We rent out laser repair cells. Our customers use them to lay powdered metal on worn shafts, dies and pump parts. We need a six-axis robot arm on its own pedestal, with a powder-fed laser head. Controller and laser source stand apart and are ours.

Each hire brings a new crew, and crews drive robots into things. The three main axes must survive being driven slowly into their end stops at full drive force. A crew must be able to free a jammed arm while the drives are cut off, and our fitter must reset every axis to zero on site with simple gauges. The arm works all round its pedestal and over its own shoulder. It may hold a stretched pose for hours. The air carries fine metal powder, at 5 to 40 °C. Between cladding jobs we fit other tools to the same arm.

The maker is a machine builder. Its shop cannot grind gear teeth after hardening.

| Target | Value |
|---|---|
| Volume | 400 a year |
| Payload | 60 kg, centred up to 150 mm ahead of the tool face and 100 mm to the side |
| Reach, upright axis to wrist centre | 2.05 m |
| Turn about the upright axis | full circle, no blind sector |
| Speed, one axis at a time | main axes 150°/s, wrist axes 300°/s or more |
| Repeatability at the nozzle | 0.1 mm |
| Mass with pedestal and head | 750 kg at most |
| Anchored floor area | 900 x 900 mm at most |
| Arm's foot above the floor | 450 mm or more |
| Tool face | ISO 9409-1-100-6-M8 |
| Laser fibre plug | QBH |
| Motor supply | 400 V class |

**Design reasoning**

**What the stretched arm asks**

The worst steady case is the arm held out level with 60 kg. I split the reach into a 175 mm offset at the shoulder, a 900 mm lower arm and a forearm of 960 mm that lies 175 mm above the elbow. The wrist centre then reaches 175 + 900 + √(960² + 175²) = 2,051 mm. The tool face is 135 mm further on.

About the elbow, the payload at the tool face asks 60 x 9.81 x 1.11 = 653 N m. Moving its centre 150 mm ahead adds 88 N m. With my estimate of the links' weight, the elbow (axis 3) must hold about 1,250 N m and the shoulder (axis 2) about 3,180 N m.

**An arm that folds past itself**

A lower arm centred under the elbow would block the forearm as it folds back. I put the lower arm wholly to one side of the elbow housing, so axis 3 runs from -180° to +75°. The price is some twist in the arm and a harness that crosses two open joints.

The wrist motors could sit in the wrist. Moving three motors of 4 kg about 1 m further out would add 12 x 9.81 x 1.0 = 118 N m to the shoulder and take it to 92% of its rating. They go behind the elbow instead and drive through concentric shafts in the forearm. That costs more gears, and more play.

**Drives, axis by axis**

Axes 1 to 3 use bought cycloidal reducers whose own bearings form the joints.

- **Axis 1** carries no weight, only acceleration. Payload and stretched arm come to roughly 600 kg m², so the 4,900 N m peak gives about 8 rad/s² and reaches full speed in under 0.4 s. A 27 to 108 spur pair ahead of a 35 to 1 hollow reducer leaves the centre free for cables.
- **Axis 2**: 24 N m x 171 x 0.88 gives 3,600 N m. It is 88% used.
- **Axis 3**: 12 N m x 156 x 0.88 gives about 1,600 N m. It is 78% used.
- **Axis 4**: with the wrist bent square, the payload sits 302 mm off the axis and asks 178 N m. The tilting parts add about 7. The rating is 210 N m.
- **Axis 5** sees the same 185 N m, or about 235 when its gears also carry the reaction of axis 6, against 290.
- **Axis 6**: 60 x 9.81 x 0.1 = 59 N m against 110.

The fastest motor on the main axes is that of axis 2: 175°/s x 171 / 6 = 4,990 rpm, just under its 5,000.

The forearm turns in two taper roller bearings 72 mm apart, middle to middle. Payload and forearm put about 0.9 kN m on them, so 12 kN each.

**Gears that are never ground**

Teeth that move in hardening need play. The first meshes have 0.12 to 0.16 mm, and the later stages divide it. Where the play reaches the tool almost undivided, I make the centres adjustable. The countershaft of axis 4 runs in two eccentric bushes, which set its last mesh to 0.02 mm at the tightest place. Each wrist idler stands on an eccentric sleeve on an eccentric stud, so both of its meshes can be set, to 0.08 mm each. The spur gears are 16MnCr5, hobbed and case-hardened, with ground seats. The bevel gears are bought as lapped pairs.

**A full circle and still a hard stop**

A fixed stop 31 mm wide against a 30 mm pin, at 215 mm radius, would blind 61 / 215 rad, or 16°. So the pin meets a dog that swings 32° either way between two polyurethane buffers. Axis 1 then works through ±180° and ends about 2° later.

The drive's peak gives 4,900 / 0.215 = 22.8 kN. The pin meets the dog about 65 mm below its seat, so it bends at 22,800 x 65 / 2,651 = 560 MPa, below the 750 MPa or so at which tempered 42CrMo4 of this size yields. The motor could give 56 x 140 x 0.88 = 6,900 N m, so the cabinet's drive must be limited to 4,900. Those of axes 2 and 3 must likewise be limited, to 7,000 and 3,000. In a full-speed crash the pin is the part that bends. It screws out once the frame is off the base.

Axes 2 and 3 end on four dampers of harder polyurethane on the lower arm.

**Iron below, aluminium above**

At 400 a year, sand casting gives hollow, ribbed bodies with patterns that such a volume can bear. Die-casting tools for parts this large could not be spread over so few. Base and frame are ductile iron, where no motor has to hold the weight up. Lower arm, elbow housing, gear case and wrist fork are A356. A lower arm in iron would weigh about 65 kg more and put the shoulder near 96%. Steel rings under the carrier screws spread their preload on the aluminium. Each casting is drafted, with stock left on its seats for milling.

The forearm tube is ductile iron, 108 mm across at its slim end with a wall of about 6.5 mm. The payload bends it most at the front bearing, with 579 N m on a journal 80 mm across with a bore of 46: 13 MPa.

The pedestal is laser-cut S235, welded: a 560 mm box on a 780 mm floor plate, 500 mm high. Twelve anchors hold it. The shoulder's 7,000 N m peak pulls each anchor of one row with 7,000 / 0.716 / 4 = 2.4 kN.

**The laser head**

The head stands 239 mm ahead of the tool face on a round bar. It is a stack of milled and turned aluminium modules, so a fitter can change the protective glass in its drawer without touching the lenses. The fibre ends in the focus of a 120 mm collimating lens. A 360 mm lens focuses the beam about 10 mm below the nozzle, where the powder arrives. The nozzle is copper, and one water circuit cools the fibre plug, the lens body and the nozzle in turn.

**Cables and hoses**

Two sleeved looms rise through a 62 mm bore in axis 1. One serves motors 1 and 2. The other crosses the shoulder and elbow in slit conduit, with 540 and 530 mm free for the long swings. No wire crosses axes 4 to 6. The laser's hose lies outside, clamped to the lower arm and tied to the wrist collar, so that other tools can do without it.

**Building it, and looking after it**

Frame, reducer 1 and base are joined upside down and set on the pedestal. Motors 1 and 2, reducer 2 and the lower arm follow. The upper arm is built on a bench and joined at the elbow. The harness is laid once the arm is joined, and the split covers, clamps and glands then close round it. The head comes last.

Each axis has a pair of 4 mm gauge holes for its zero. Six buttons under a membrane release the brakes from a separate 24 V rescue supply, which the cabinet must provide. Oil plugs are reached from outside, except the two of reducer 3, which lie under a hub cover. Motor 3 is the awkward one: it comes out only after the upper arm is lifted off.

**Check against the brief**

- Volume: the chosen processes suit 400 a year, but the shop's hours for them have yet to be worked out. The first castings need X-rays at their thick bosses.
- Payload: the torques suffice for steady holding, with the shoulder and axis 4 both at 88%. But motors 3 to 6 sit under a closed cover, and their heat after hours at 40 °C must be worked out before release. If it lowers their ratings, the brakes must take over long holds. The hardest fast moves would need roughly a tenth more than the peak torque, so the controller slows them.
- Reach: met, 2,051 mm.
- Full circle: met by the bare arm, ±180°. With the laser hose, which hangs to the floor, it is to be tested.
- Over the shoulder: met by the bare arm, as axis 3 folds to -180° and so points the forearm backwards. With the laser hose fitted it is to be tested, and the controller then holds axes 4 and 6 to the turns that this test allows.
- Speed: met, 175°/s on the main axes and at least 360°/s on the wrist. Coupled wrist moves are slower.
- Repeatability: missed when the load on the wrist changes side. Two meshes of 0.08 mm at 72 mm radius allow 2.2 mrad on axis 5, about 1.1 mm at the nozzle. Each mesh of the two wrist idlers must get its own sprung gear, strong enough to hold the laser head without play, at the cost of width. The mitre pair would still allow 0.02 / 33 x 314 = 0.19 mm at the nozzle, and the two meshes of axis 4 (0.02 / 84 + 0.12 / 72.5 / 7) x 488 = 0.23 mm. So the mitre pair and the three spur meshes in the gear case must be sprung too; what the other bevel pairs and the gearbox of axis 6 leave has to be tested. No weight keeps axis 1 to one side either: its spur pair allows 0.16 / 108 / 35 x 2,425 = 0.10 mm, the whole target, and needs a sprung gear as well. With the load always on one side it is to be tested.
- Mass: met, 661 kg, partly estimated.
- Floor area: met, 780 x 780 mm.
- Foot height: met, 500 mm.
- Tool face, fibre plug and supply: met. Tool screws may enter the face by 10 mm at most, because the nose cap lies 1 mm behind their threads.
- Slow overrun: missed on axis 2, to be tested on axes 1 and 3. The rear damper of axis 2 lands on a 28 mm post that it only partly covers, at over 70 MPa, more than polyurethane bears. The post and both dampers of axis 2 need broader faces, sized for the 7,000 N m peak plus the 3,180 N m with which the stretched arm weighs on the rear stop. On axis 3, 3,000 + 1,250 N m at 153 mm press about 25 x 18 mm of a damper with 62 MPa. The polyurethane maker's limit must settle, before the test, whether those faces must grow too. The dampers of axes 2 and 3 are not meant for a full-speed crash.
- Freeing a jammed arm: to be tested. The buttons work only while the cabinet feeds the rescue supply, so a 24 V battery of 7 Ah comes with the arm, with its charger, and backs that supply from inside the cabinet. It gives the 2 A for over two hours. A released arm can sink, so the brake board releases axes 2 to 6 in pulses, set by test with 60 kg so short that the arm sinks in small steps. Only axis 1, which no weight turns, stays released while its button is held, so that the arm can be pushed aside.
- Zero on site: to be tested. All six axes have their gauge holes, and a set of two-pin gauges, one for each axis, comes with the arm.
- Metal powder, 5 to 40 °C: seals and gaskets guard the gears and the connector box. The rear cover stands 2 mm clear of the barrel round motor 3, and powder would enter there and at a bare seam. One moulded gasket closes the seam and, with a lip round the barrel, that gap; to be tested.

The conduit bends as if on a radius of about 60 mm where 90 is usual. The long swings make it a wearing part, and that stays open. As it guards 400 V wires, a bending test must set when both are renewed; if that comes too soon, the free loops must be made longer.

The model that follows lacks the sprung gears, the broader stop faces of axis 2, the gauges and the rescue battery with its charger. Its release waits for all of these, for the sums on the motors' heat and for the tests.

design.py (build123d, millimetres) builds the pieces and their assembly, and ends with product, the parts list, where each made piece names the folder of its shop programs. Its other words: bodies: what moves as one, the first standing still; joins: how the copies of a body hold; joints: a tree, each at 0 in the pose drawn; stops: copies that meet at the end of a range; couples: gears, screws, belts and cables; followers: pushed along until they touch; cables: drawn only; order: each copy with the way it comes from, and how far; show: about six seconds of the product at work; stands: false if it is held, hung or bolted down; mounted: what a wall, door or bench holds; pushed: stays until it is moved on; yearly: how many are made in a year; spec: the ratings, loads, sizes and flows of such a product; drives: what moves each axis; tools: tool points with their payload; harnesses: wires and cables with their ends, holds and runs, cut to length. Part 1 of 6:

FILE: design.py
"""Six-axis industrial arm of 60 kg and 2.05 m on a welded pedestal, with a powder-fed laser head.

Each link has a frame of its own: X forward, Y to the robot's left, Z up. Round pieces lie along their own Z.
"""
import math
from collections import namedtuple

from build123d import *


X, Y, Z = Vector(1, 0, 0), Vector(0, 1, 0), Vector(0, 0, 1)
O = Vector(0, 0, 0)

SHOULDER = Vector(175, 0, 495)
LOWER_ARM, ELBOW_RISE, FOREARM, FLANGE = 900, 175, 960, 135
ELBOW = Vector(0, 0, -ELBOW_RISE)
LEAN, BEND, TILT = -17, 34.5, -17.5

# Shop sizes
STOCK, DRAFT, LEAD_IN, PLAY, DRIVEN, SHRINK, PRESS, TIGHT, SNUG = 3, 2, 0.5, 0.04, 0.05, 0.04, 0.03, 0.02, 0.01
NIP, FLAT = 0.2, 1.5  # what a shaft end or cap stops short by, so that its screws clamp; the depth of a driving flat
PITCH = {3: 0.5, 4: 0.7, 5: 0.8, 6: 1, 8: 1.25, 10: 1.5, 12: 1.75, 16: 2}
CLEAR = {3: 3.4, 4: 4.5, 5: 5.5, 6: 6.6, 8: 9, 10: 11, 12: 13.5, 16: 17.5}
HEAD = {3: 5.5, 4: 7, 5: 8.5, 6: 10, 8: 13, 10: 16, 12: 18, 16: 24}
HEX_KEY = {3: 2.5, 4: 3, 5: 4, 6: 5, 8: 6, 10: 8, 12: 10, 16: 14}
Bolts = namedtuple("Bolts", "m pcd count start", defaults=[0])
Key = namedtuple("Key", "height in_shaft in_hub")
KEYS = {6: Key(6, 3.5, 2.8), 8: Key(7, 4, 3.3), 22: Key(14, 9, 5.4)}  # DIN 6885, by width
GAUGE_HOLE, GAUGE_DEPTH = 4, 4  # a two-pin gauge enters one on each side of a joint when the axis stands at zero

# O-rings; a groove's depth and width are shares of the cord, which is squeezed by a quarter
Cord = namedtuple("Cord", "bore thickness")
GROOVE_DEPTH, GROOVE_WIDTH = 0.75, 1.35

# Bought drives
# A motor's stack is where its stator starts and ends; its tail, the last part of its length, is a round cap over the resolver
Motor = namedtuple("Motor", "side length corner flange pilot bolts shaft reach tip seal stack tail", defaults=[0])
BIG = Motor(156, 285, 32, 16, 110, Bolts(10, 194, 4, 45), 28, 38, 8, Cord(120, 3), (-188, -24))
MID = Motor(124, 204, 27, 14, 95, Bolts(8, 152, 4, 45), 22, 38, 8, Cord(100, 3), (-134, -20), tail=36)
SMALL = Motor(80, 190, 19, 9, 50, Bolts(5, 96, 4, 45), 14, 24, 5, Cord(58, 2), (-114, -23))
MOTOR_TAIL = 76  # the diameter of that cap
Reducer = namedtuple("Reducer", "rim spigot back flange case_bolts carrier carrier_bolts bore case_seal carrier_seal")
TURN_GEAR = Reducer(310, 250, 40, 28, Bolts(12, 282, 16, 11.25), 220, Bolts(16, 170, 12, 15), 100, Cord(255, 3), BIG.seal)
LIFT_GEAR = TURN_GEAR._replace(back=75, bore=44)
BEND_GEAR = Reducer(238, 186, 32, 22, Bolts(10, 220, 12, 15), 162, Bolts(12, 112, 12, 15), 38, Cord(195, 3), Cord(85, 3))
BEND_TAIL, BEND_TAIL_LENGTH, BEND_TAIL_ROOM = 132, 20, 2  # the crank gears of reducer 3 stand out behind its case, in a recess of the motor flange
BEND_OIL_SPAN = 66  # between the filler and the drain of reducer 3
INPUT_BEARING = (10, 24)  # reducers 1 and 3 carry their own input gears
REDUCER_RISE = 52  # from a case's seat to its carrier's face
MOTOR_LID, LID_SEAM = 12, 2  # the lid over a big motor's terminals
GEARHEAD_LENGTH, JOURNAL = 62, 20  # a pinion takes the last 20 of its motor's shaft
CENTRE_BOLTS, CENTRE_PILOT = Bolts(6, 104, 6), 84

# Gearing
# A mesh's play covers the run-out after hardening and the scatter of its centres; each gear's teeth are thinner by half of it
Gear = namedtuple("Gear", "module teeth play shift", defaults=[0])  # the flanks stay as hobbed and hardened
PINION_1 = Gear(2, 27, play=0.16)
CENTRE_GEAR = PINION_1._replace(teeth=108)
PINION_4 = Gear(1.25, 14, play=0.12, shift=0.5)
COUNTER_WHEEL = PINION_4._replace(teeth=116, shift=-PINION_4.shift)
REAR_PINION = Gear(1.5, 16, play=0.12, shift=0.3)
REAR_WHEEL = REAR_PINION._replace(teeth=112, shift=-REAR_PINION.shift)
WRIST_PINION, IDLER, WRIST_WHEEL = (Gear(2, count, play=0.08) for count in (18, 39, 72))  # the idlers set this play
Bevel = namedtuple("Bevel", "module pinion wheel face")
BEVEL_5, BEVEL_6, MITRE = Bevel(2, 18, 54, 13), Bevel(1.5, 16, 48, 11), Bevel(3, 22, 22, 15)
LAPPED_PLAY, SHIM = 0.02, 0.5  # nominal; shims and thrust rings are picked to set the bevel gears' play
SPLINES, SPLINE_ROOT, SPLINE_WIDTH = 6, 21, 5  # ISO 14, 6 x 21 x 25

# Bearings and seals as bore, outside, width
Ring = namedtuple("Ring", "bore outside width")
TUBE_BEARING, TILT_BEARING, FLANGE_BEARING = Ring(80, 125, 29), Ring(100, 125, 13), Ring(60, 90, 13)
TWIN_BEARING, COUNTER_BEARING, TAIL_BEARING = Ring(25, 52, 20.6), Ring(20, 42, 12), Ring(25, 52, 15)
NEEDLE_BUSH, WASHER = Ring(12, 16, 10), Ring(6.4, 12, 1.6)
NECK_BEARING, HUB_RING = Ring(60, 72, 25), Ring(56, 68, 12)
IDLER_CAGE, IDLER_WASHER = Ring(42, 50, 20), Ring(42.1, 55, 2)
PRELOAD_RING = Ring(100.4, 108, 2)  # nominal; it is ground to the measured gap, for 0.02 of preload on the two tilt bearings
TUBE_SEAL, SLEEVE_SEAL, TILT_SEAL = Ring(100, 130, 12), Ring(70, 85, 8), Ring(100, 120, 8)
PRESSURE_RINGS = {LIFT_GEAR: Ring(136, 194, 8), BEND_GEAR: Ring(88, 140, 8)}  # they spread the carrier screws' preload on the aluminium

# Pedestal
PEDESTAL_SIDE, PEDESTAL_HEIGHT, PEDESTAL_WALL, TOP_PLATE = 560, 500, 10, 24
FILLET_WELD = 8  # the leg of every weld; the top plate stands that far above the walls, for the outer one
KNEE_SPAN = 80  # a pair of gussets inside carries the top plate beside each foot screw
FLOOR_SIDE, FLOOR_PLATE, ROBOT_SEAT = 780, 15, Vector(-10, 0)
ANCHOR_ROW = (-358, -120, 120, 358)
ANCHORS = [(x, y) for x in ANCHOR_ROW for y in ANCHOR_ROW if ANCHOR_ROW[-1] in (abs(x), abs(y))]
GUSSET, GUSSET_ROW = [(0, 12), (12, 0), (96, 0), (96, 10), (10, 118), (0, 118)], (-250, 0, 250)
EYE_BOLTS = [(x, y, 1) for x in (-250, 250) for y in (-250, 250)]

# Base. Profiles are (diameter, height, corner radius); rows are (height, u from, u to, v from, v to, corner radii)
FEET, FOOT_TOP, GUIDE_SLEEVE = Bolts(16, 520, 3), 35, Ring(17, 25, 18)
BASE_RIM, BASE_WEB, BASE_SEAT, BASE_BACK = 3, 138, 163, -312
BASE_RING = [(0, BASE_RIM), (448, BASE_RIM), (440, 122, 8), (414, 122, 3), (408, 106, 4), (280, 108, 6), (264, 170), (0, 170)]
BASE_ROOM = [(0, -43), (416, -43), (422, BASE_RIM), (415, 94, 10), (234, 94, 8), (226, BASE_WEB - STOCK, 5), (62, BASE_WEB - STOCK), (58, 195), (0, 195)]
BASE_RIB = [(100, 124, 214, -8, 8, 3), (120, 124, 212, -7, 7, 3), (162, 124, 142, -5, 5, 3)]
RIB_ANGLES = [side * angle for side in (1, -1) for angle in (26, 43, 60, 77, 94, 152)]
FOOT_PAD = [(-STOCK, 191, 297, -51, 51, 25), (BASE_RIM, 190, 298, -52, 52, 26), (FOOT_TOP + STOCK, 190, 295, -50, 50, 25)]
FOOT_CHEEK = [(30, 114, 280, 29, 46, 4), (124, 117, 222, 31, 44, 4), (160, 119, 140, 32, 43, 4)]
BASE_TAIL = [(BASE_RIM, -356, -150, -150, 150, 6), (183, -350, -168, -145, 145, 6)]  # behind BASE_BACK it is the core's print
TAIL_ROOMS = [[(15, -293, -120, -136, 136, 12), (92, -291, -120, -134, 134, 12)], [(80, -290, -246, -133, 133, 12), (170, -289, -248, -131, 131, 12)]]
PIN_SWEEP = 472  # the tail is hollowed for the stop pin
SLEEVE_BOLTS, SLEEVE_BORE, SLEEVE_FLANGE = Bolts(6, 92, 4, 45), 62, 6
SLEEVE_CORD, SLEEVE_GROOVE = Cord(67, 2), 10
EARTH_BAR, EARTH_BAR_SPAN = Vector(-250, 60, 128), 72  # it faces the rear opening
# A bulkhead shuts the electrical bay off from the open ring. The harness is potted in a split frame over its window, size 24 B
BULKHEAD, BULKHEAD_WALL, ENTRY_WINDOW, ENTRY_FRAME = Vector(-184, 0, 61), 12, (112, 36), (147, 58, 17)
ENTRY_SCREWS = [(u, v) for u in (-65, 65) for v in (-16, 16)]
BASE_DRAIN, SUMP = Vector(134.5, 0, 151), Vector(43, 0, BASE_SEAT)  # the sump is the lowest point of reducer 1's oil
# The stop dog lies between two buffers, each backed by a cast lug. The stop pin passes over them and meets the dog's horn
DOG_PIVOT, DOG_ARM, DOG_HALF, DOG_HEIGHT, DOG_SWING = Vector(-164, 0, 126), 66, 22, 32, 32
HORN_LENGTH, HORN_HALF, HORN_FLARE, HORN_TOP = 16, 15.5, 37.5, 54  # a flank lies square to the pin's path when the buffer is squeezed
DOG_BORE, DOG_FOOT, DOG_SEAT = 32, 30, 36
BUFFER, BUFFER_AT, BUFFER_HEEL = (64, 30, 32), Vector(-19, DOG_HALF + 15, -3), 13  # its screw as seen from the dog that touches it, and the end behind that
BASE_MARK, MARK_PLATE, MARK_HOLE = Vector(-14, 202, 128), (40, 24), X * 14
FOOT_SOLES, SOLE_SIZES = Bolts(0, 492, 3), [(106, 110), (136, 128), (136, 128)]
DRAINS = [(X * 184).rotate(Axis.Z, angle) + Z * 108 for angle in (34.5, -34.5, 85.5, -85.5, 138, -138)]

# Connector box
BOX_WIDTH, BOX_HEIGHT, BOX_DEPTH, BOX_MIDDLE, BOX_PLATE, BOX_GASKET = 272, 152, 73, 94, 4, 2
BOX_GAP = 0.8 * BOX_GASKET
BOX_SCREWS = [(u, v) for u in (-125, 125) for v in (-65, 65)]
BOX_EARTH, RING_TERMINAL = Vector(-30, 61, 20), 1  # a bare spot face on a boss inside the box
POWER_SOCKET, POWER_CUT_OUT, POWER_SCREWS = (10, 0), (35, 82), [(u, v) for u in (-16, 16) for v in (-51.5, 51.5)]  # size 16 B
SIGNAL_SOCKET, SIGNAL_CUT_OUT, SIGNAL_SCREWS = (-44, -36), 20, [(u, v) for u in (-11, 11) for v in (-11, 11)]
BATTERY, BATTERY_SCREWS, EARTH_STUD = (-44, 26), [(0, -33), (0, 33)], (-20, -60)
Board = namedtuple("Board", "width height middle")
MEASURING_BOARD, BRAKE_BOARD = Board(82, 112, (73, 0)), Board(42, 114, (-90, 0))
BOARD_THICKNESS, BOARD_INSET, BOARD_STANDOFF = 1.6, 5, 14
BUTTON_ROW, BUTTON_HOLE = [14 * k - 35 for k in range(6)], 10
GUARD, GUARD_WINDOW, GUARD_SCREWS, MEMBRANE = (30, 116, 6), (17, 88), [(0, -51), (0, 51)], 1

# Frame
FRAME_SEAT, SKIRT_FOOT, DECK, MOTOR_1_X = BASE_SEAT + REDUCER_RISE, 172, 305, -135
JOINT_SEAT = -130  # reducers 2 and 3 sit on this plane
CARRIER_FACE, MOTOR_2_SEAT = JOINT_SEAT - REDUCER_RISE, 55
SKIRT = [(0, SKIRT_FOOT - 3.5), (306, SKIRT_FOOT - 3.5), (340, SKIRT_FOOT - 1.5), (336, 215), (312, DECK + 1, 16), (0, DECK + 7)]
SKIRT_ROOM = [(0, 120), (310, 130), (310, FRAME_SEAT - STOCK), (244, FRAME_SEAT - STOCK), (244, 258), (230, 266), (228, 286), (218, 291), (76, 293), (76, 345), (0, 348)]
MOTOR_PAD = [(0, 215), (140, 220), (222, 272, 10), (222, DECK + STOCK), (0, DECK + 13)]
PINION_ROOM = [(0, 246), (104, 246), (164, 274), (164, 280), (156, 284), (70, 286), (70, 340), (0, 343)]
CHIN_ROOM, CHIN_ROOM_CENTRE = [(0, 250), (148, 250), (164, 259), (164, 287), (146, 296), (0, 296)], Vector(72, -20)
DISC = [(0, JOINT_SEAT - STOCK), (370, JOINT_SEAT - STOCK), (378, 0), (374, 45, 12), (340, 45, 4), (328, 30), (296, 30, 6), (270, 42, 8), (240, 44), (228, MOTOR_2_SEAT + STOCK), (0, MOTOR_2_SEAT + STOCK)]
DISC_ROOM = [(0, -185), (240, -185), (244, -96), (330, -96), (346, -88), (350, 8), (334, 16), (236, 16), (222, 28), (74, 28), (70, 100), (0, 100)]
CHIN = [(345, 430), (40, 430), (50, 350, 40), (40, 285), (140, 233), (240, 233, 14), (305, 330, 120)]
CHIN_SIDES = (-90, 26)
SHELF = [(-140, 196), (-140, 228), (-330, 222, 10), (-352, 250, 10), (-358, 334, 6), (-376, 334, 6), (-372, 238, 20), (-338, 196, 20)]
SHELF_HALF, SHELF_BORE, SHELF_HOLE, SHELF_WINDOW = 62, 62, Vector(-287, 0, 224.5), Vector(-366, 0, 290)
WINDOW_CORE = [(0, -29), (36, -27, 16), (36, 27, 16), (0, 29), (-36, 27, 16), (-36, -27, 16)]
LIFTING_EAR, LIFTING_HOLE = [(130, 660), (14, 676, 30), (-4, 540), (100, 560)], Vector(40, 28, 648)
MARK_ANGLES = (-6, 76)  # calibration pads on the disc's rim
CABLE_TROUGH = [(98, -19, 19, 310, 350, 12), (172, -24, 24, 263, 350, 12)]
STOP_PIN, STOP_PIN_LENGTH, STOP_PIN_SEAT, STOP_POST, STOP_POST_LENGTH = 30, 75, 55, 28, 80
TURN_STOP, REAR_STOP = Vector(215, 0, 236), Vector(-42, -117)
SHOULDER_RANGE, OVERRUN = (-95, 155), 2  # the dampers land that far beyond the working range
EAR_BOSS = Vector(66, 58, 622)
DECK_CLAMPS, SEAL_SEAT = [Vector(-8, -80), Vector(0, 80)], 303
FRAME_BRACKET = Vector(0, -160, 240)
CHIN_POCKET = [(178, 248, 8), (236, 248, 8), (282, 316, 6), (178, 296, 8)]
SHELF_TOOLING = [(-248, side * 50, 228) for side in (1, -1)]  # fixture holes
OIL_CHANNEL = [(234, -17, 1, 108, 134, 6), (264, -17, 1, 108, 132, 6)]  # leads past reducer 1 to the lower plug
FRAME_PLUGS = [(Vector(-8, 157, 278), Y), (Vector(-8, 162, 242), Y), (Vector(SHOULDER.X, 42, 621), Y), (Vector(SHOULDER.X, 42, 369), Y)]

# Lower arm: rows are (height, half width, half width of the near face, far face)
ARM_FACE, ARM_STEP, ARM_PARTING, ARM_WEB, ARM_BACK, ARM_WALL = -110, -135, -193, -204, -285, 12
ARM_ROWS = [(20, 158, 100, -274), (230, 137, 82, -282), (480, 120, 76, -276), (720, 110, 70, -268), (880, 112, 70, -270)]
ARM_SHOULDER = -152  # where the near chamfers meet the flanks
ARM_STEPS = (262, 715)
POCKET_FLOOR = CARRIER_FACE + 4  # milled, 3 clear of the reducer's case
LOWER_HUB = [(0, ARM_STEP + STOCK), (342, ARM_STEP + STOCK), (347, ARM_PARTING), (338, -252, 40), (256, ARM_BACK - STOCK), (0, ARM_BACK - STOCK)]
UPPER_HUB = [(0, ARM_STEP + STOCK), (270, ARM_STEP + STOCK), (275, ARM_PARTING), (268, ARM_BACK - STOCK, 6), (0, ARM_BACK - STOCK)]
HUB_OPENING, HUB_COVER, HUB_SCREWS = 200, 240, Bolts(6, 222, 6)
WINDOW, WINDOW_HEIGHTS = (58, 94, 24), (455, 648)
FRONT_PAD, FRONT_PLATE = Vector(134, ARM_PARTING, 342), (58, 52)
TONGUE, TONGUE_TIPS = 28, (198, 768)  # half its width; a tongue of the casting backs each pair of dampers
DAMPER_HEEL, DAMPER_TOE, DAMPER_HALF, DAMPER_RUBBER = 14, 38, 22, 20  # from the screw to the tongue, and to the flank that is struck
DAMPER = [(-DAMPER_HEEL, -DAMPER_HALF, 4), (DAMPER_TOE, -DAMPER_HALF, 4), (DAMPER_TOE, 14, 6), (DAMPER_TOE - 8, DAMPER_HALF, 6), (0, DAMPER_HALF, 6), (-DAMPER_HEEL, 8, 6)]
DAMPER_SLEEVE, DAMPER_WASHER = Ring(6.4, 15, DAMPER_RUBBER), Ring(6.4, 20, 1.5)
DAMPERS = [Vector(side * (TONGUE + DAMPER_HEEL), ARM_STEP, z) for z in (228, 742) for side in (-1, 1)]

# Elbow housing, gear case and rear cover; their origin lies on axis 4 above axis 3
SEAM, SEAM_LEAN, SPLIT, MOTOR_WALL, NOSE_END = -17, 4, 60, 44, 275
HOUSING_WALL, COVER_WALL = 8, 3.5
UPPER_SEAM = (SEAM, -107, 136, -112, 178, (92, 80, 78, 70))
LOWER_SEAM = (SEAM, -100, 168, -300, -30, (30, 22, 40, 40))
CASE_SEAM = (-104, 132, -106, 174, (92, 80, 70, 70))
HOUSING_UPPER = [UPPER_SEAM, (SPLIT + STOCK, *CASE_SEAM)]
HOUSING_LOWER = [LOWER_SEAM, (28, -98, 161, -299, -38, (30, 24, 44, 40)), (SPLIT - 2, -97, 136, -297, -104, (32, 36, 30, 16)),
                 (88, -94, 96, -292, -122, (36, 56, 44, 14)), (102, -92, 62, -282, -136, (38, 58, 50, 14)), (110, -89, 22, -262, -154, (38, 46, 44, 14))]
# The cover's sections run round from its far lower corner; a negative radius is a hollow, as at the waist between its two lobes
COVER_ROWS = [
    (SEAM, [(-100, -300, 30), (168, -300, 22), (168, -43, 40), (135.5, -28, -6), (136, -12, 60), (136, 178, 78), (-107, 178, 70), (-107, -34, 60), (-100, -60, -30)]),
    (-136, [(-92, -287, 36), (150, -287, 34), (150, -84, 40), (120, -64, -12), (130, -38, 54), (130, 171, 76), (-99, 171, 70), (-99, -36, 60), (-92, -66, -30)]),
    (-232, [(-85, -259, 44), (128, -259, 46), (128, -112, 40), (99, -86, -12), (124, -52, 50), (124, 160, 74), (-91, 160, 68), (-91, -40, 60), (-85, -74, -30)]),
    (-267, [(-82, -237, 45), (119, -237, 47), (119, -121, 41), (86, -93, -12), (121, -56, 48), (121, 154, 72), (-87, 154, 67), (-87, -42, 60), (-82, -78, -30)]),
    (-299, [(-78, -206, 44), (110, -206, 46), (110, -128, 42), (70, -98, -12), (117, -58, 46), (117, 147, 70), (-82, 147, 66), (-82, -44, 60), (-78, -82, -30)]),
]
COVER_PANEL = [(-84, 130, 165, -238, -132, 4), (4, 130, 167, -241, -129, 4)]
COVER_LUGS = [(135, 128), (140, -6)]
COVER_SCREWS = [*COVER_LUGS, (157, -110), (156, -262), (-61, 161), (-95, 10), (-30, -288)]
SCALLOP_WAYS = (20, 0, 0, 0, 115, 180, 270)  # the way in which each screw's groove opens
COVER_SEAT, COVER_HOLE, SCALLOP, SCALLOP_LENGTH = 3, 7, 13.5, 280
COVER_GAP, LIP_END = 1.5, -105  # the rear cover's gasket when squeezed, and where its lip round the barrel ends
BARREL, BARREL_INSIDE, BARREL_FACE, MOTOR_3_SEAT = 252, -85, -118, -70
MOTOR_CUP, CUP_STEP, CUP_NOSE = 200, -88, 186  # the motor flange's seat in the barrel, where it ends, and the bore beyond it
# The barrel carries the upper arm on a saddle, which an upright rib and a level one brace against the motor wall
SADDLE = [(-84, -88, -68, -114, -100, 3), (-30, -88, -66, -114, -60, 3), (SPLIT - STOCK, -88, -62, -114, -60, 3), (96, -88, -64, -140, -131, 3)]
SADDLE_CHEEK = [(-11, -106, -72, -80, -23, 4), (SPLIT + STOCK, -103, -72, -90, -25, 4)]
SADDLE_SHOULDER = [(-11, -114, -90, -80, -47, 10), (SPLIT + STOCK, -111, -90, -90, -53, 8)]
UPRIGHT_RIB = [(-74, -78, -69, -110, -94, 3), (MOTOR_WALL + 2, -79, -64, -80, 38, 3)]
LEVEL_RIB = [(-34, -80, -68, -73, -65, 3), (MOTOR_WALL + 2, -80, 60, -74, -63, 3)]
SADDLE_FACE = Vector(SPLIT, -108, -58)  # milled with the seam; the gear case bears on it
MOTOR_WALL_FOOT = [(MOTOR_WALL - 2, -70), (MOTOR_WALL - 2, -110, 10), (84, -130), (84, -70)]  # it seats the lowest case screws
HOUSING_PADS = [Vector(-3, 138, 102), Vector(2, 138, 24)]
MOTOR_BULGE = [(36, 0, 139, -248, -171, 12), (86, 2, 137, -245, -174, 12), (94, 4, 129, -239, -180, 10)]
HOUSING_LEDGE = [(36, 100, 146, -104, -86, 5), (57, 102, 140, -103, -89, 5)]
CABLE_ENTRY, ENTRY_HOLE = Vector(109, -22, -213), 36  # the conduit ends in a flush grommet
GEAR_CASE = [(SPLIT - STOCK, *CASE_SEAM), (108, -102, 130, -104, 171, (92, 80, 76, 70)),
             (166, -94, 99, -96, 148, (90, 88, 70, 66)), (202, -82, 82, -84, 110, (78, 78, 66, 66)), (258, -74, 74, -74, 84, (70, 70, 70, 70))]
NOSE = [(0, 160), (182, 160), (172, NOSE_END + STOCK), (0, NOSE_END + STOCK)]
CASE_SCREWS = [(-91, 30), (-91, 84), (-72, 138), (0, 160), (85, 156), (116, 123), (119, 50), (118, -10), (92, -72), (30, -93), (-46, -85), (-87, -38)]
CASE_DOWELS = [(-91, 102), (118, -28)]
SEAM_CORD, SEAM_GROOVE, SEAM_LAND = Cord(275, 2), 3, 3  # the O-ring in the gear case's seam
WHEEL_ROOM = 2  # milled round the counter wheel
CASE_PADS = [Vector(92, 134, 108), Vector(96, 134, -18)]
DRAIN_SLANT, DRAIN_BOSS = -60, [(-30, -14, 0.8, -14, 14, 4), (13, -14, -0.3, -12, 12, 4)]
CASE_PLUG, CASE_DRAIN = Vector(84, -40, 170), (Vector(136, 76.5, -93.5), Y.rotate(Axis.X, DRAIN_SLANT))
CASE_CHEEK = [(104, 100, 129.5, -20, 104, 5), (122, 100, 129, -6, 92, 5), (164, 86, 100, 0, 84, 5)]  # it stands out between the two pads
CASE_LEVEL = Vector(84, -101, 57)
NOSE_MARK, COLLAR_MARK, MARK_WAY = Vector(267, 61, -61), Vector(288, 59.4, -59.4), (Y - Z).normalized()
CASE_FLOOR, TUBE_SEATS = 156, (189, 232)
COUNTER_Y = PINION_4.module * (PINION_4.teeth + COUNTER_WHEEL.teeth) / 4
COUNTER_REACH = REAR_PINION.module * (REAR_PINION.teeth + REAR_WHEEL.teeth) / 2
COUNTER = Vector(0, COUNTER_Y, math.sqrt(COUNTER_REACH**2 - COUNTER_Y**2))  # the countershaft, and motor 5 behind it
MOTOR_4 = Vector(0, -COUNTER.Y, COUNTER.Z)
BRIDGE_SEAT, BRIDGE_THICKNESS, BRIDGE_SCREW, BRIDGE_DOWEL = 124, 16, 56, 40
BRIDGE = [(-72, -11, 7), (0, -33, 34), (67, -11, 7), (67, 11, 7), (10, 31, 34), (-81, 63, 20), (-105, 30, 20)]
BRIDGE_WAY = COUNTER.cross(X).normalized()
BRIDGE_EYE = Vector((MOTOR_4 - COUNTER).dot(BRIDGE_WAY), (COUNTER - MOTOR_4).dot(COUNTER.normalized()))  # it carries the tip of pinion 4
PINION_BEARING = Ring(15, 32, 9)
# The countershaft's bearings sit in two eccentric bushes, whose throws lie across the line to wheel 4. One key turns both by their notches,
# which moves the shaft by 0.2 either way, until the mesh has 0.02 of play at its tightest place; retaining compound then locks them
MESH_BUSH, MESH_THROW, MESH_NOTCH = Ring(COUNTER_BEARING.outside, 50, COUNTER_BEARING.width), 0.3, (6, 2)
WHEEL_5_TEETH, COUNTER_TEETH, WHEEL_4_TEETH = (72, 86), (90, 104), (128, 152)
STOP_SEAT, STOP_THICKNESS, STOP_SCREWS = -108, 25, [(98, -38), (122, -52), (192, -43)]
STOP_DOWELS, STOP_DOWEL, STOP_DOWEL_SEAT = [(170, -43), (214, -43)], 16, 20  # the blow passes between them
STOP_PLATE = [(83, -6, 4), (83, -72, 6), (134, -125, 6), (184, -137, 4), (180, -82, 20), (238, -62, 8), (238, -22, 8)]
NOSE_BRACKET = Vector(250, 0, -83)
# An arm on the stop plate's tip carries the conduit across the lower arm, so that only a half turn of it is free at axis 3
GUIDE_ROOT, GUIDE_SPAN, GUIDE_REACH, GUIDE_SHEET = Vector(STOP_PLATE[-1][0], STOP_SEAT - STOP_THICKNESS / 2, -42), 14, 136, 5
GUIDE = [(-11, -16, 4), (GUIDE_REACH + 12, -26, 6), (GUIDE_REACH + 12, 26, 6), (-11, 16, 4)]

# Forearm
TUBE_TAIL, TUBE_FLANGE, WRIST_SEAT, WRIST_SPIGOT, WRIST_COLLAR = 107, 680, 700, 118, 156
TUBE_END = WRIST_SEAT + 6
WRIST_BOLTS = Bolts(8, 138, 8, 22.5)
TUBE_SKIN = [(168, NOSE_END - 1), (168, 312, 10), (124, 336, 24), (108, 660, 20), (118, TUBE_FLANGE - 8), (118, TUBE_FLANGE - STOCK)]
TUBE_ROOM = [(0, 58), (46, 60), (46, 266), (112, 298, 12), (95, 664, 12), (46, 682), (46, 755), (0, 757)]
TUBE_PLUG = Vector(0, 81, 296)
SHAFT_TAIL, MIDDLE_SHAFT, MIDDLE_END, INNER_TAIL = 67, (30, 14), 728, 26
MIDDLE_KEY, COUNTER_KEY, TUBE_KEY = 94, 101, 142.5
PINION_NOSE = 42  # from the bevels' apex to the nose of the outer pinion

# Wrist; its origin is the wrist centre. Rows are (distance from the middle, radius at the centre, radius at the cross shafts)
SLOT, CHEEK, TILT_SIDE, TILT_BORE = 64, 80, 54, 72
TILT_SEAL_SEAT = CHEEK - TILT_BEARING.width - TILT_SEAL.width - 0.5
# Each idler stands off the line between its two mates, on an eccentric sleeve on an eccentric stud.
# Their throws stand square to each other, so the idler moves along and across that line, and sets each mesh by 0.2 either way
THROW = Vector(1, 0).rotate(Axis.Z, 45)
CROSS_X, STUD_FOOT, STUD_JOURNAL, STUD_HEAD, STUD_DEPTH, STUD_BOSS = -166, 28, 30, 35, 20, 38
IDLER_HUB = (CHEEK + IDLER_WASHER.width, CHEEK + IDLER_WASHER.width + IDLER_CAGE.width)
IDLER_END_PLAY = 0.4
STUD_NECK, STUD_TOP = IDLER_HUB[1] + IDLER_END_PLAY, IDLER_HUB[1] + 2.7
WHEEL_REACH, PINION_REACH = (IDLER.module * (IDLER.teeth + mate.teeth) / 2 for mate in (WRIST_WHEEL, WRIST_PINION))
IDLER_X = (CROSS_X**2 + WHEEL_REACH**2 - PINION_REACH**2) / (2 * CROSS_X)
IDLER_AT = Vector(IDLER_X, math.sqrt(WHEEL_REACH**2 - IDLER_X**2))  # as seen on the left cheek; the right is its mirror image
STUD_AT, FOOT_THROW = Vector(IDLER_X + 2 * THROW.X, 0, -IDLER_AT.Y), THROW.rotate(Axis.Z, -90)
FORK_ROWS = [(0, 99, 85), (52, 97, 82), (69, 96, 77), (78, 94.5, 69), (CHEEK + STOCK, 93, 60)]
FORK_GAP = [(130, -130), (130, 130), (-178, 130), (-98, 25, 20), (-98, -25, 20), (-178, -130)]
SIDE_COVER_ROWS = [(-2, 93, 59), (16, 92, 56), (27, 88, 51), (32, 79, 42)]
SIDE_COVER_ROOM, SIDE_COVER_SEAT = [(-22, 76.5, 41.5), (-2, 78, 43), (24.5, 76.5, 41.5), (27, 74, 39)], 12
SIDE_SCREWS = [(x, side * z) for side in (1, -1) for x, z in ((79, 33), (22, 83), (-70, 72), (-196, 42))]
SIDE_PLUGS, SIDE_BOSSES = [Vector(-134, side * 26, 36) for side in (1, -1)], Bolts(0, 100, 3)
WRIST_TEETH = (CHEEK + 3, CHEEK + 21)
TRUNNION_BOLTS, CAP_BOLTS, MITRE_BOLTS, RETAINER_BOLTS = Bolts(6, 86, 12, 15), Bolts(5, 105, 10, 18), Bolts(6, 45, 8), Bolts(5, 66, 2, 90)
TILT_HEAD, TILT_END, CAP_END, NECK_BORE = 120, 113, 124, 74
TILT_NECK = [(0, 0), (86, 0), (86, 86, 8), (104, 96), (TILT_HEAD, 97, 2), (TILT_HEAD, TILT_END + 1.6), (NECK_BORE, TILT_END + 4.4), (0, TILT_END + 4.4)]
CROSS_PINS, CROSS_PIN, BEVEL_HUB, BEVEL_FLOOR, RETAINER_SHEET = (43, 0), 8, 40, 23, 2
NECK_SEAT, MITRE_TIP = 46, TILT_SIDE - 4 + COUNTER_BEARING.width
TRUNNION_FACE, TILT_WHEEL_WEB, ROLL_WHEEL_SEAT, STUD_SEAT = CHEEK + 2, CHEEK + 10, CHEEK + 18, CHEEK + 14
MITRE_SEAT = TILT_END + 2 - FLANGE_BEARING.width
MITRE_DOWELS = MITRE_BOLTS._replace(count=2, start=22.5)  # they carry the torque of axis 6
TOOL_RIM, TOOL_RECESS, TOOL_BOLTS, TOOL_DOWEL = 125, 63, Bolts(8, 100, 6, 30), 8  # ISO 9409-1-100-6-M8

# Laser head; its origin is where the beam crosses axis 6
HEAD_REACH, HEAD_SIDE, BEAM_BORE = 374, 78, 32
# The modules from the top down: the collimator's foot, the lens body, the window module and the nozzle plate
Module = namedtuple("Module", "side corner bottom top")
COLLIMATOR_FOOT, HEAD_BODY, WINDOW_MODULE, NOZZLE_PLATE = Module(64, 13, 54, 73), Module(HEAD_SIDE, 6, -27, 54), Module(74, 6, -67, -31), Module(HEAD_SIDE, 14, -82, -71)
MODULE_NECK, NECK_CORNER, NECK_DEPTH, NECK_PLAY = 67, 9, 2, 0.3  # a square neck on each of the lower two enters the module above
MODULE_SCREWS = [(u, v) for u in (-19, 19) for v in (-29, 29)]
ADAPTER, HEAD_PLATE, HEAD_BAR = 12, 20, 46
BAR_LENGTH = HEAD_REACH - HEAD_SIDE / 2 - HEAD_PLATE - ADAPTER - FLANGE
BAR_BOLTS, BARREL_BOLTS, NOZZLE_BOLTS, SOCKET_BOLTS, BAR_SPIGOT = Bolts(6, 32, 4, 45), Bolts(4, 68, 4, 45), Bolts(4, 44, 4), Bolts(3, 40, 4, 45), 16
HEAD_SCREWS, BAR_GRIP = [(u, v) for u in (-28, 28) for v in (-19, 36)], 7
COLLIMATOR_TOP, SOCKET_TOP, FIBRE_TOP, NOZZLE_TOP, NOZZLE_WAIST, NOZZLE_TIP = 164, 233, 292, -240, -272, -314
LENS, LENS_CELL, NOZZLE_BORE, NOZZLE_THREAD, NOZZLE_SPIGOT = 38, 12, 22, 30, 62
COLLIMATOR_PLANE, COLLIMATOR_FOCUS = 41, 120  # the lens's principal plane and its focal length; the fibre ends in its focus
DRAWER, DRAWER_SLOT, DRAWER_SPAN = Vector(WINDOW_MODULE.side / 2, 0, -49), (44, 14, 60), 54
BODY_WATER = [(Vector(HEAD_SIDE / 2, 14, 28), X), (Vector(24, -HEAD_SIDE / 2, 28), -Y)]  # two drillings meet beside the lenses
BODY_PLUGS = [BODY_WATER[1][0] + Y * HEAD_SIDE, Vector(-13, HEAD_SIDE / 2, 10)]  # screws close the long drilling, and a purge port under the lenses
PURGE_PORTS = [Vector(x, WINDOW_MODULE.side / 2, DRAWER.Z) for x in (5, -11)]  # they lead to the drawer; a screw closes the second
NOZZLE_BARREL, SHIELD_PORT = 58, Vector(0, 28, -138)  # the shielding gas enters the barrel here
GRIP_RINGS = (122, 146)
PLATE_HEIGHT, SPLITTER_POST, SPLITTER_TOP = 90, 152, 200
SPLITTER = Vector(-52, 0, PLATE_HEIGHT / 2)
POWDER_PORTS, SPLITTER_PORTS = Bolts(5, 54.5, 4, 45), Bolts(5, 27, 4, 45)
FITTING_LENGTH, SWIVEL_HEIGHT = 18, 10
NOZZLE_WATER, WATER_LEVEL, WATER_SLANT, WATER_BORE, WATER_SPOT = POWDER_PORTS._replace(count=2, start=90), -265, 35, 49, 8
FIBRE_NIPPLES = [(Vector(22, 0, 243), X), (Vector(0, -22, 243), -Y)]

# Harness clamps as bore, distance between the screws, height
Clamp = namedtuple("Clamp", "bore span height")
TRUNK, ARM_CLAMP, BRANCH_CLAMP = 21, Clamp(16, 34, 33), Clamp(14, 28, 28)
CONDUIT, CONDUIT_CLAMP, NOSE_CLAMP_LEAN = "conduit 19", Clamp(26, 36, 38), 6  # slit corrugated conduit guards the harness across axes 2 and 3
COVER_SHEET, BRACKET_SHEET, BRACKET_WIDTH, BRACKET_SPAN, GLAND_HOLE = 3, 6, 52, 30, 32
GLAND_SCREWS, GLAND_FLANGE = Bolts(4, 48, 2), (60, 38, 5)
MOTOR_CLAMP, PLUG_LENGTH = Vector(-MID.side / 2, 0, -84), 82
TIE_MOUNT = Vector(-189, SMALL.side / 2, -6)  # on the end cap of motor 6
BRACKET_HEEL, BRACKET_CORNER, BRACKET_CLAMP, BRACKET_LEG = -14, 33, 73, 99

# The process hose and its ties
HOSE, TIE_WIDTH, TIE_THICKNESS = 46, 4.8, 1.4
HOSE_CLAMP, HOSE_SEATS = Clamp(HOSE, 58, 56), [Vector(-14, -269, 620), Vector(-6, -280, 300)]  # on the lower arm's back
HOSE_ON_ARM = Vector((TUBE_FLANGE + WRIST_SEAT) / 2, (WRIST_COLLAR + HOSE) / 2 + 6, 0).rotate(Axis.X, 10)


# ---------------------------------------------------------------- places and outlines

def plane(point, way):
    return Plane(Vector(point), x_dir=Y if abs(way.X) > 0.9 else X, z_dir=way)


def at(point=O, way=Z, spin=0):
    return plane(point, way).location * Rot(0, 0, spin)


def circle_of(bolts, centre=O, way=Z):
    """The places of a ring of screws."""
    turns = [math.radians(bolts.start + 360 * k / bolts.count) for k in range(bolts.count)]
    return [plane(centre, way).from_local_coords((bolts.pcd / 2 * math.cos(t), bolts.pcd / 2 * math.sin(t))) for t in turns]


def pair(centre, way, span):
    return [Vector(centre) - way * span / 2, Vector(centre) + way * span / 2]


def outline(corners, on=Plane.XY):
    """A face through corners (u, v) or (u, v, radius)."""
    points, bends = [Vector(*c[:2]) for c in corners], []
    for k, corner in enumerate(corners):
        here = points[k]
        if len(corner) < 3:
            bends.append([here])
            continue
        back, ahead = (points[k - 1] - here).normalized(), (points[(k + 1) % len(points)] - here).normalized()
        half = math.acos(back.dot(ahead)) / 2
        leg, rise = corner[2] / math.tan(half), corner[2] / math.sin(half) - corner[2]
        bends.append([here + back * leg, here + (back + ahead).normalized() * rise, here + ahead * leg])
    rim = []
    for bend, following in zip(bends, bends[1:] + bends[:1]):
        rim += [Edge.make_three_point_arc(*bend)] if len(bend) > 1 else []
        rim.append(Edge.make_line(bend[-1], following[0]))
    return on * Face(Wire(rim))


def oblong(u0, u1, v0, v1, radii):
    radii = radii if isinstance(radii, tuple) else (radii,) * 4
    return [(u, v, r) for (u, v), r in zip(((u0, v0), (u1, v0), (u1, v1), (u0, v1)), radii)]


def inset(corners, by):
    """The same corners with every side moved inward."""
    points = [Vector(*c[:2]) for c in corners]
    sense = math.copysign(1, sum(a.cross(b).Z for a, b in zip(points, points[1:] + points[:1])))
    normals = [Z.cross(b - a).normalized() * sense for a, b in zip(points, points[1:] + points[:1])]
    moved = [p + (normals[k - 1] + normals[k]) * by / (1 + normals[k - 1].dot(normals[k])) for k, p in enumerate(points)]
    return [(p.X, p.Y, *c[2:]) for p, c in zip(moved, corners)]


def in_mesh(gear, spin, mate, bearing_angle):
    """The spin at which the mate, which lies at that angle from the gear, meets its teeth."""
    return bearing_angle + 180 - (0.5 - (bearing_angle - spin) * gear.teeth / 360) % 1 * 360 / mate.teeth


IDLER_SPIN = in_mesh(WRIST_WHEEL, TILT, IDLER, X.get_angle(IDLER_AT))
CROSS_SPIN = math.remainder(in_mesh(IDLER, IDLER_SPIN, WRIST_PINION, -X.get_angle(X * CROSS_X - IDLER_AT)), 360 / WRIST_PINION.teeth)


# ---------------------------------------------------------------- features; each works on the part that is being built

CUTS = []  # the machined features of the pieces built so far, for their programs


def spun(profile, centre=O, way=Z, mode=Mode.ADD):
    """Revolves a profile of (diameter, height) or (diameter, height, radius)."""
    across = plane(centre, way).x_dir
    section_plane = Plane(Vector(centre), x_dir=across, z_dir=across.cross(way))
    revolve(outline([(d / 2, *rest) for d, *rest in profile], section_plane), Axis(Vector(centre), way), mode=mode)


def lofted(rows, way=Z, places=(Location(),), mode=Mode.ADD):
    with BuildPart() as feature:
        loft([outline(oblong(*row[1:]), plane(way * row[0], way)) for row in rows], ruled=True)
    with Locations(*places):
        add(feature.part, mode=mode)


def drafted(corners, y0, y1, parting=0, mode=Mode.ADD):
    """A side view drawn out along Y, with draft both ways from the parting."""
    slope = math.tan(math.radians(DRAFT))
    loft([outline(inset(corners, abs(y - parting) * slope), plane(Y * y, -Y)) for y in sorted({y0, parting, y1})], ruled=True, mode=mode)


def rods(way, points, d, start, end, mode=Mode.ADD):
    with Locations(*[at(Vector(p) + way * (start + end) / 2, way) for p in points]):
        Cylinder(d / 2, abs(end - start), mode=mode)


def cut_round(profile, way, points):
    """Cuts the same round hole or seat at each point."""
    with BuildPart() as cutter:
        spun(profile)
    with Locations(*[at(point, way) for point in points]):
        add(cutter.part, mode=Mode.SUBTRACT)


def note(kind, way, points, **sizes):
    CUTS.append(dict(kind=kind, way=way, points=[Vector(p) for p in points], **sizes))


def skim(way, point, width, height, over=STOCK + 2):
    """Mills an open face down to the point."""
    with Locations(at(Vector(point) + way * over / 2, way)):
        Box(width, height, over, mode=Mode.SUBTRACT)
    note("face", way, [point], width=width, height=height, over=over)


def bore(way, points, d, depth, over=0, cored=0, fit=False, island=0):
    """A milled round seat, from `over` above each point to `depth` below it. One that fits gets a lead-in."""
    wall = [(d, -LEAD_IN), (d + 2 * LEAD_IN, 0)] if fit and not over else [(d, over)]
    cut_round([(island, -depth), (d, -depth), *wall, (island, over)], way, points)
    note("bore", way, points, d=d, depth=depth, over=over, cored=cored, fit=fit, island=island)


def lead_in(way, points, d):
    cut_round([(0, -LEAD_IN), (d, -LEAD_IN), (d + 2 * LEAD_IN, 0), (0, 0)], way, points)
    note("lead_in", way, points, d=d)


def pocket(way, point, width, height, radius, depth, over=0):
    extrude(outline(oblong(-width / 2, width / 2, -height / 2, height / 2, radius), plane(Vector(point) - way * depth, way)), depth + over, way, mode=Mode.SUBTRACT)
    note("pocket", way, [point], width=width, height=height, radius=radius, depth=depth, over=over)


def rebate(way, point, corners, depth):
    """Mills away all that lies outside the corners, from the point down."""
    on = plane(point, way)
    extrude(outline(inset(corners, -20), on) - outline(corners, on), depth, -way, mode=Mode.SUBTRACT)
    note("contour", way, [point], corners=corners, depth=depth)


def channel(way, point, corners, width, depth):
    """A milled groove whose middle runs round the corners."""
    on = plane(point, way)
    outer, inner = (outline([(u, v, radius - by) for u, v, radius in inset(corners, by)], on) for by in (-width / 2, width / 2))
    extrude(outer - inner, depth, -way, mode=Mode.SUBTRACT)
    note("channel", way, [point], corners=corners, width=width, depth=depth)


def drill(way, points, d, depth, reamed=False, blind=False):
    rods(way, points, d, 0, -depth, Mode.SUBTRACT)
    note("drill", way, points, d=d, depth=depth, reamed=reamed, blind=blind)


def tap(way, points, m, depth, through=False, port=0):
    """Tapped holes. With `port` the core hole runs on to that depth."""
    core = depth if through else port or depth + 2 * PITCH[m]
    core_hole = [] if through else [(m - PITCH[m], -core)]
    cut_round([(0, 0), *stepped(0, (m, -depth), *core_hole), (0, -core)], way, points)
    note("tap", way, points, m=m, depth=depth, core=core, through=through)


def sunk_holes(way, points, m, sink, depth):
    """Counterbored holes for cap screws."""
    bore(way, points, math.ceil(HEAD[m] + 1), sink)
    drill(way, [Vector(p) - way * sink for p in points], CLEAR[m], depth - sink)


def oil_port(way, point, depth, over=8):
    bore(way, [point], 20, 0, over)
    tap(way, [point], 12, 13, port=depth)


def gauge_hole(way, point):
    rods(way, [point], GAUGE_HOLE, 1, -GAUGE_DEPTH, Mode.SUBTRACT)
    note("gauge", way, [point], d=GAUGE_HOLE, depth=GAUGE_DEPTH, reamed=True, blind=True)


def stepped(start, *steps):
    """A turned contour from steps (diameter, end) or cones (diameter, diameter, end)."""
    points = []
    for *diameters, end in steps:
        points += [(diameters[0], start), (diameters[-1], end)]
        start = end
    return list(dict.fromkeys(points))

def turned(outside, inside=None, edge=LEAD_IN):
    """Revolves the ring between two contours, with every square outer corner broken but those of small drilled holes."""
    inside = inside or [(0, outside[0][1]), (0, outside[-1][1])]
    loop = [Vector(d / 2, z) for d, z in outside + inside[::-1]]
    broken = []
    for k, here in enumerate(loop):
        back, ahead = loop[k - 1] - here, loop[(k + 1) % len(loop)] - here
        square = here.X > (0 if k < len(outside) else 5.9) and ahead.normalized().cross(back.normalized()).Z > 0.999 and min(back.length, ahead.length) > 2 * edge
        broken.append([here + back.normalized() * edge, here + ahead.normalized() * edge] if square else [here])
    outer, inner = ([(2 * p.X, p.Y) for corner in part for p in corner] for part in (broken[:len(outside)], broken[len(outside):]))
    spun(outer + inner)
    note("turn", Z, [], outside=outer, inside=inner[::-1])


def recess(d, floor, start, end):
    """A turned groove, for a circlip, an O-ring or a thread's run-out."""
    spun([(floor, start), (d + 1, start), (d + 1, end), (floor, end)], mode=Mode.SUBTRACT)
    note("groove", Z, [], floor=floor, start=start, end=end)


def tip(gear):
    return gear.module * (gear.teeth + 2 + 2 * gear.shift)


def half_gap(gear, radius):
    """Half the angle between two involute teeth at that radius."""
    pressure, pitch_radius = math.radians(20), gear.module * gear.teeth / 2
    roll = math.acos(min(1, pitch_radius * math.cos(pressure) / radius))
    gap = gear.module * (math.pi / 2 - 2 * gear.shift * math.tan(pressure)) + gear.play / 2
    return gap / (2 * pitch_radius) + math.tan(roll) - roll - math.tan(pressure) + pressure


def teeth(gear, start, end):
    """Cuts spur teeth; one of them points along X."""
    top = tip(gear) / 2
    root, base = top - 2.25 * gear.module, gear.module * gear.teeth / 2 * math.cos(math.radians(20))
    low = max(root, base)
    flanks = [[Vector(r, 0).rotate(Axis.Z, side * math.degrees(half_gap(gear, r))) for r in (root, low, (low + top) / 2, top + 0.1)] for side in (1, -1)]
    rim = [Edge.make_three_point_arc(*flank[1:]) for flank in flanks] + [Edge.make_line(flank[-1], X * (top + 0.4)) for flank in flanks]
    rim += [Edge.make_line(flanks[0][0], flanks[1][0])] + [Edge.make_line(*flank[:2]) for flank in flanks if base > root]
    gap = Pos(0, 0, start) * Face(Wire(rim))
    extrude([Rot(0, 0, (k + 0.5) * 360 / gear.teeth) * gap for k in range(gear.teeth)], end - start, Z, mode=Mode.SUBTRACT)
    note("teeth", Z, [], gear=gear, start=start, end=end)


def keyway(d, width, start, end):
    """A hub's keyway to DIN 6885, toward X."""
    top = d / 2 + KEYS[width].in_hub
    with Locations((top / 2, 0, (start + end) / 2)):
        Box(top, width, end - start, mode=Mode.SUBTRACT)
    note("keyway", Z, [], width=width, top=top, start=start, end=end)


def spline_star(width, top):
    """The corners of straight splines that meet at the axis."""
    spoke = [Vector(width / 2 / math.tan(math.pi / SPLINES), -width / 2), Vector(top, -width / 2), Vector(top, width / 2)]
    return [tuple(corner.rotate(Axis.Z, 360 * k / SPLINES))[:2] for k in range(SPLINES) for corner in spoke]


def spline_ways(d, start, end):
    corners = spline_star(SPLINE_WIDTH, d / 2 + 0.1)
    extrude(outline(corners, Plane.XY.offset(start)), end - start, Z, mode=Mode.SUBTRACT)
    note("splines", Z, [], corners=corners, start=start, end=end)


def keyseat(d, width, length, middle):
    """A shaft's key seat to DIN 6885, toward X."""
    depth = KEYS[width].in_shaft
    with BuildSketch(plane((d / 2 - depth, 0, middle), X)) as seat:
        SlotOverall(length, width, rotation=90)
    extrude(seat.sketch, depth, mode=Mode.SUBTRACT)
    note("keyseat", X, [(d / 2, 0, middle)], width=width, length=length, depth=depth)


# ---------------------------------------------------------------- pedestal

def make_floor_plate():
    with BuildPart() as plate:
        with BuildSketch():
            RectangleRounded(FLOOR_SIDE, FLOOR_SIDE, 8)
            Circle(20, mode=Mode.SUBTRACT)  # vents the welded box
            with Locations(*ANCHORS):
                Circle(7.5, mode=Mode.SUBTRACT)
        extrude(amount=FLOOR_PLATE)
    return plate.part


def make_pedestal_wall():
    """Four alike, each butting on the next."""
    with BuildPart() as wall:
        with BuildSketch():
            Rectangle(PEDESTAL_SIDE - PEDESTAL_WALL, PEDESTAL_HEIGHT - FLOOR_PLATE - FILLET_WELD, align=Align.MIN)
        extrude(amount=PEDESTAL_WALL)
    return wall.part


def make_gusset():
    with BuildPart() as gusset:
        extrude(outline(GUSSET), PEDESTAL_WALL, Z)
    return gusset.part


def make_top_plate():
    side = PEDESTAL_SIDE - 2 * PEDESTAL_WALL
    with BuildPart() as plate:
        with BuildSketch(Plane.XY.offset(-TOP_PLATE)):
            Rectangle(side, side)
        extrude(amount=TOP_PLATE + 1)
        bore(Z, circle_of(FOOT_SOLES, ROBOT_SEAT), 140, 0, over=1)
        bore(Z, circle_of(FEET, ROBOT_SEAT)[1:], GUIDE_SLEEVE.outside, 6, fit=True)
        tap(Z, circle_of(FEET, ROBOT_SEAT), FEET.m, TOP_PLATE, through=True)
        tap(Z, EYE_BOLTS, 12, TOP_PLATE + 1, through=True)
    return plate.part


# ---------------------------------------------------------------- base

def box_opening(grow=0):
    return -BOX_WIDTH / 2 + 7 - grow, BOX_WIDTH / 2 - 7 + grow, -BOX_HEIGHT / 2 + 7 - grow, BOX_HEIGHT / 2 - 7 + grow, 36


def buffer_seat(side):
    return Pos(DOG_PIVOT) * Rot(0, 0, -side * DOG_SWING) * Pos(BUFFER_AT.X, side * BUFFER_AT.Y, BUFFER_AT.Z)


def base_skin():
    with BuildPart() as foot:
        lofted(FOOT_CHEEK)
        mirror(about=Plane.XZ)
        lofted(FOOT_PAD)
    toe, face, height = BUFFER_HEEL - BUFFER[0], BUFFER[1] / 2, BUFFER[2]
    with BuildPart() as lugs:
        lofted([(-20, toe - 2, 36, -face - 2, face + 2, 4), (0, toe - 1, 35, -face - 1, face + 1, 4)], places=[buffer_seat(1)])
        lofted([(-20, toe - 6, 40, face - 0.4, face + 28, 4), (height, toe - 3, 39, face + 0.7, face + 22, 4)], places=[buffer_seat(1)])
        mirror(about=Plane.XZ)
    with BuildPart() as skin:
        lofted(BASE_TAIL)
        spun([(0, 100), (400, 100), (420, 116), (PIN_SWEEP, 116, 5), (PIN_SWEEP + 8, 190), (0, 190)], mode=Mode.SUBTRACT)
        spun(BASE_RING)
        lofted(BASE_RIB, places=[Rot(0, 0, angle) for angle in RIB_ANGLES])
        with PolarLocations(0, FEET.count):
            add(foot.part)
        add(lugs.part)
        lofted([(-23, -50, 32, -52, 52, 4), (BUFFER_AT.Z, -49, 31, -51, 51, 4)], places=[Pos(DOG_PIVOT)])
        spun([(0, -10), (2 * DOG_HALF - 1, -10), (2 * DOG_HALF - 2, STOCK), (0, STOCK)], DOG_PIVOT)
        lofted([(-24, -22, 22, -14, 14, 5), (2, -20, 20, -12, 12, 4)], places=[Pos(BASE_MARK)])
    return skin.part


def bay_walls():
    """The bulkhead, with its window, and the floor behind it."""
    front, (width, height) = BULKHEAD.X + BULKHEAD_WALL, ENTRY_WINDOW
    with BuildPart() as walls:
        lofted([(z, BULKHEAD.X, front, -142, 142, 2) for z in (BASE_RIM, 98)])
        lofted([(z, -220, front, -142, 142, 2) for z in (BASE_RIM, TAIL_ROOMS[0][0][0])])
        lofted([(x, -width / 2, width / 2, -height / 2, height / 2, 6) for x in (-1, BULKHEAD_WALL + 1)], X, [Pos(BULKHEAD)], Mode.SUBTRACT)
    return walls.part


def base_room():
    with BuildPart() as room:
        lofted(BASE_TAIL)
        split(bisect_by=plane(X * BASE_BACK, X), keep=Keep.BOTTOM)
        spun(BASE_ROOM)
        for rows in TAIL_ROOMS:
            lofted(rows)
        add(bay_walls(), mode=Mode.SUBTRACT)
        lofted([(-DOG_SEAT - 8, -16, 22, -22, 22, 6), (-DOG_SEAT + 6, -16, 24, -24, 24, 6)], places=[Pos(DOG_PIVOT)], mode=Mode.SUBTRACT)
        lofted([(0, -48, 48, -12, 12, 6), (10, -50, 50, -14, 14, 6)], X, [Pos(EARTH_BAR)], Mode.SUBTRACT)
        lofted([(BASE_BACK - 10, *box_opening(-3)), (BASE_BACK + 30, *box_opening(-5))], X, [Pos(0, 0, BOX_MIDDLE)])
    return room.part


def make_base():
    with BuildPart() as base:
        add(base_skin())
        add(base_room(), mode=Mode.SUBTRACT)
        drill(Z, DRAINS, CLEAR[6], 18)
        for sole, size in zip(circle_of(FOOT_SOLES), SOLE_SIZES):
            skim(-Z, sole, *size)
        bore(-Z, circle_of(FEET)[1:], GUIDE_SLEEVE.outside, 13, fit=True)
        bore(-Z, [Z * BASE_WEB], 204, 0, over=STOCK + 1, cored=56)
        tap(-Z, circle_of(SLEEVE_BOLTS, Z * BASE_WEB), SLEEVE_BOLTS.m, 13)
        skim(Z, Z * (BASE_SEAT + 4), 268, 268)
        bore(Z, [Z * (BASE_SEAT + 4)], TURN_GEAR.carrier, 4, cored=56, fit=True)
        bore(Z, [Z * BASE_SEAT], SLEEVE_SEAL.bore, BASE_SEAT - BASE_WEB + 1, cored=56, fit=True)
        lead_in(-Z, [Z * BASE_WEB], SLEEVE_SEAL.bore)
        drill(Z, circle_of(TURN_GEAR.carrier_bolts, Z * BASE_SEAT), CLEAR[16], BASE_SEAT - BASE_WEB)
        bore(Z, circle_of(FEET, Z * FOOT_TOP), 38, 0, over=STOCK + 1)
        drill(Z, circle_of(FEET, Z * FOOT_TOP), 18.5, FOOT_TOP)
        tap(-X, [(BASE_BACK, u, BOX_MIDDLE + v) for u, v in BOX_SCREWS], 6, 14)
        tap(-X, [BULKHEAD + Vector(0, u, v) for u, v in ENTRY_SCREWS], 5, BULKHEAD_WALL, through=True)
        tap(-X, pair(EARTH_BAR, Y, EARTH_BAR_SPAN), 5, 10)
        tap(Z, [buffer_seat(side).position for side in (1, -1)], 6, 16)
        bore(Z, [DOG_PIVOT], 2 * DOG_HALF + 2, 0, over=STOCK + 1, cored=1)
        bore(Z, [DOG_PIVOT], DOG_FOOT, DOG_SEAT + 0.5, fit=True)
        bore(Z, [SUMP], 10, SUMP.Z - BASE_DRAIN.Z + 6)
        tap(X, [BASE_DRAIN + X], 12, 14, port=BASE_DRAIN.X - SUMP.X)
        pocket(Z, BASE_MARK, MARK_PLATE[0] + 12, MARK_PLATE[1] + 4, 7, 0, over=8)
        tap(Z, [BASE_MARK], 6, 11)
        gauge_hole(Z, BASE_MARK + MARK_HOLE)
    return base.part


def stop_dog_outline():
    return oblong(-DOG_ARM, DOG_HALF, -DOG_HALF, DOG_HALF, (5, DOG_HALF - 1, DOG_HALF - 1, 5))


def horn_outline():
    waist = HORN_HALF - HORN_LENGTH * math.tan(math.radians(HORN_FLARE))
    return [(-DOG_ARM, -HORN_HALF, 1.5), (HORN_LENGTH - DOG_ARM, -waist, 3), (HORN_LENGTH - DOG_ARM, waist, 3), (-DOG_ARM, HORN_HALF, 1.5)]


def make_stop_dog():
    """The stop pin swings it over to the far buffer, so that axis 1 ends two degrees past half a turn either way."""
    with BuildPart() as dog:
        extrude(outline(stop_dog_outline()), DOG_HEIGHT, Z)
        extrude(outline(horn_outline()), HORN_TOP, Z)
        bore(Z, [Z * DOG_HEIGHT], DOG_BORE, DOG_HEIGHT + 1, fit=True)
    return dog.part


def make_dog_stud():
    with BuildPart() as stud:
        turned(stepped(-DOG_SEAT, (DOG_FOOT + DRIVEN, 0), (DOG_BORE - 0.2, DOG_HEIGHT + 0.3), (40, DOG_HEIGHT + 4)))
    return stud.part


def buffer_outline():
    length, thickness, _ = BUFFER
    return oblong(BUFFER_HEEL - length, BUFFER_HEEL, -thickness / 2, thickness / 2, 3)


def make_stop_buffer():
    """Polyurethane of 95 Shore A. It takes the drive's peak torque in 9 mm; in a crash at full speed the stop pin bends, and is renewed."""
    height = BUFFER[2]
    with BuildPart() as buffer:
        extrude(outline(buffer_outline()), height, Z)
        bore(Z, [Z * height], DAMPER_WASHER.outside + 1, height - DAMPER_SLEEVE.width)
        drill(Z, [Z * DAMPER_SLEEVE.width], DAMPER_SLEEVE.outside, DAMPER_SLEEVE.width)
    return buffer.part


def make_mark_plate():
    """The gauge of axis 1 stands on it."""
    with BuildPart() as plate:
        with BuildSketch():
            RectangleRounded(*MARK_PLATE, 4)
            Circle(CLEAR[6] / 2, mode=Mode.SUBTRACT)
            with Locations(MARK_HOLE):
                Circle(GAUGE_HOLE / 2 + 1, mode=Mode.SUBTRACT)
        extrude(amount=COVER_SHEET)
    return plate.part


def make_box_gasket():
    with BuildPart() as gasket:
        with BuildSketch():
            RectangleRounded(BOX_WIDTH + 2, BOX_HEIGHT + 2, 8)
            add(outline(oblong(*box_opening(-1))), mode=Mode.SUBTRACT)
            with Locations(*BOX_SCREWS):
                Circle(3.5, mode=Mode.SUBTRACT)
        extrude(amount=BOX_GASKET)
    return gasket.part


def connector_box_skin():
    with BuildPart() as skin:
        lofted([(z, -BOX_WIDTH / 2 - g, BOX_WIDTH / 2 + g, -BOX_HEIGHT / 2 - g, BOX_HEIGHT / 2 + g, 8) for z, g in ((-2, 1.5), (BOX_DEPTH + 2, 0))])
        lofted([(-2, *box_opening(-1)), (BOX_DEPTH + 2, *box_opening(1.5))], mode=Mode.SUBTRACT)
        lofted([(-BOX_EARTH.Z - 2, -9, 9, -8, 12, 5), (2, -8, 8, -7, 12, 5)], places=[Pos(BOX_EARTH)])
    return skin.part
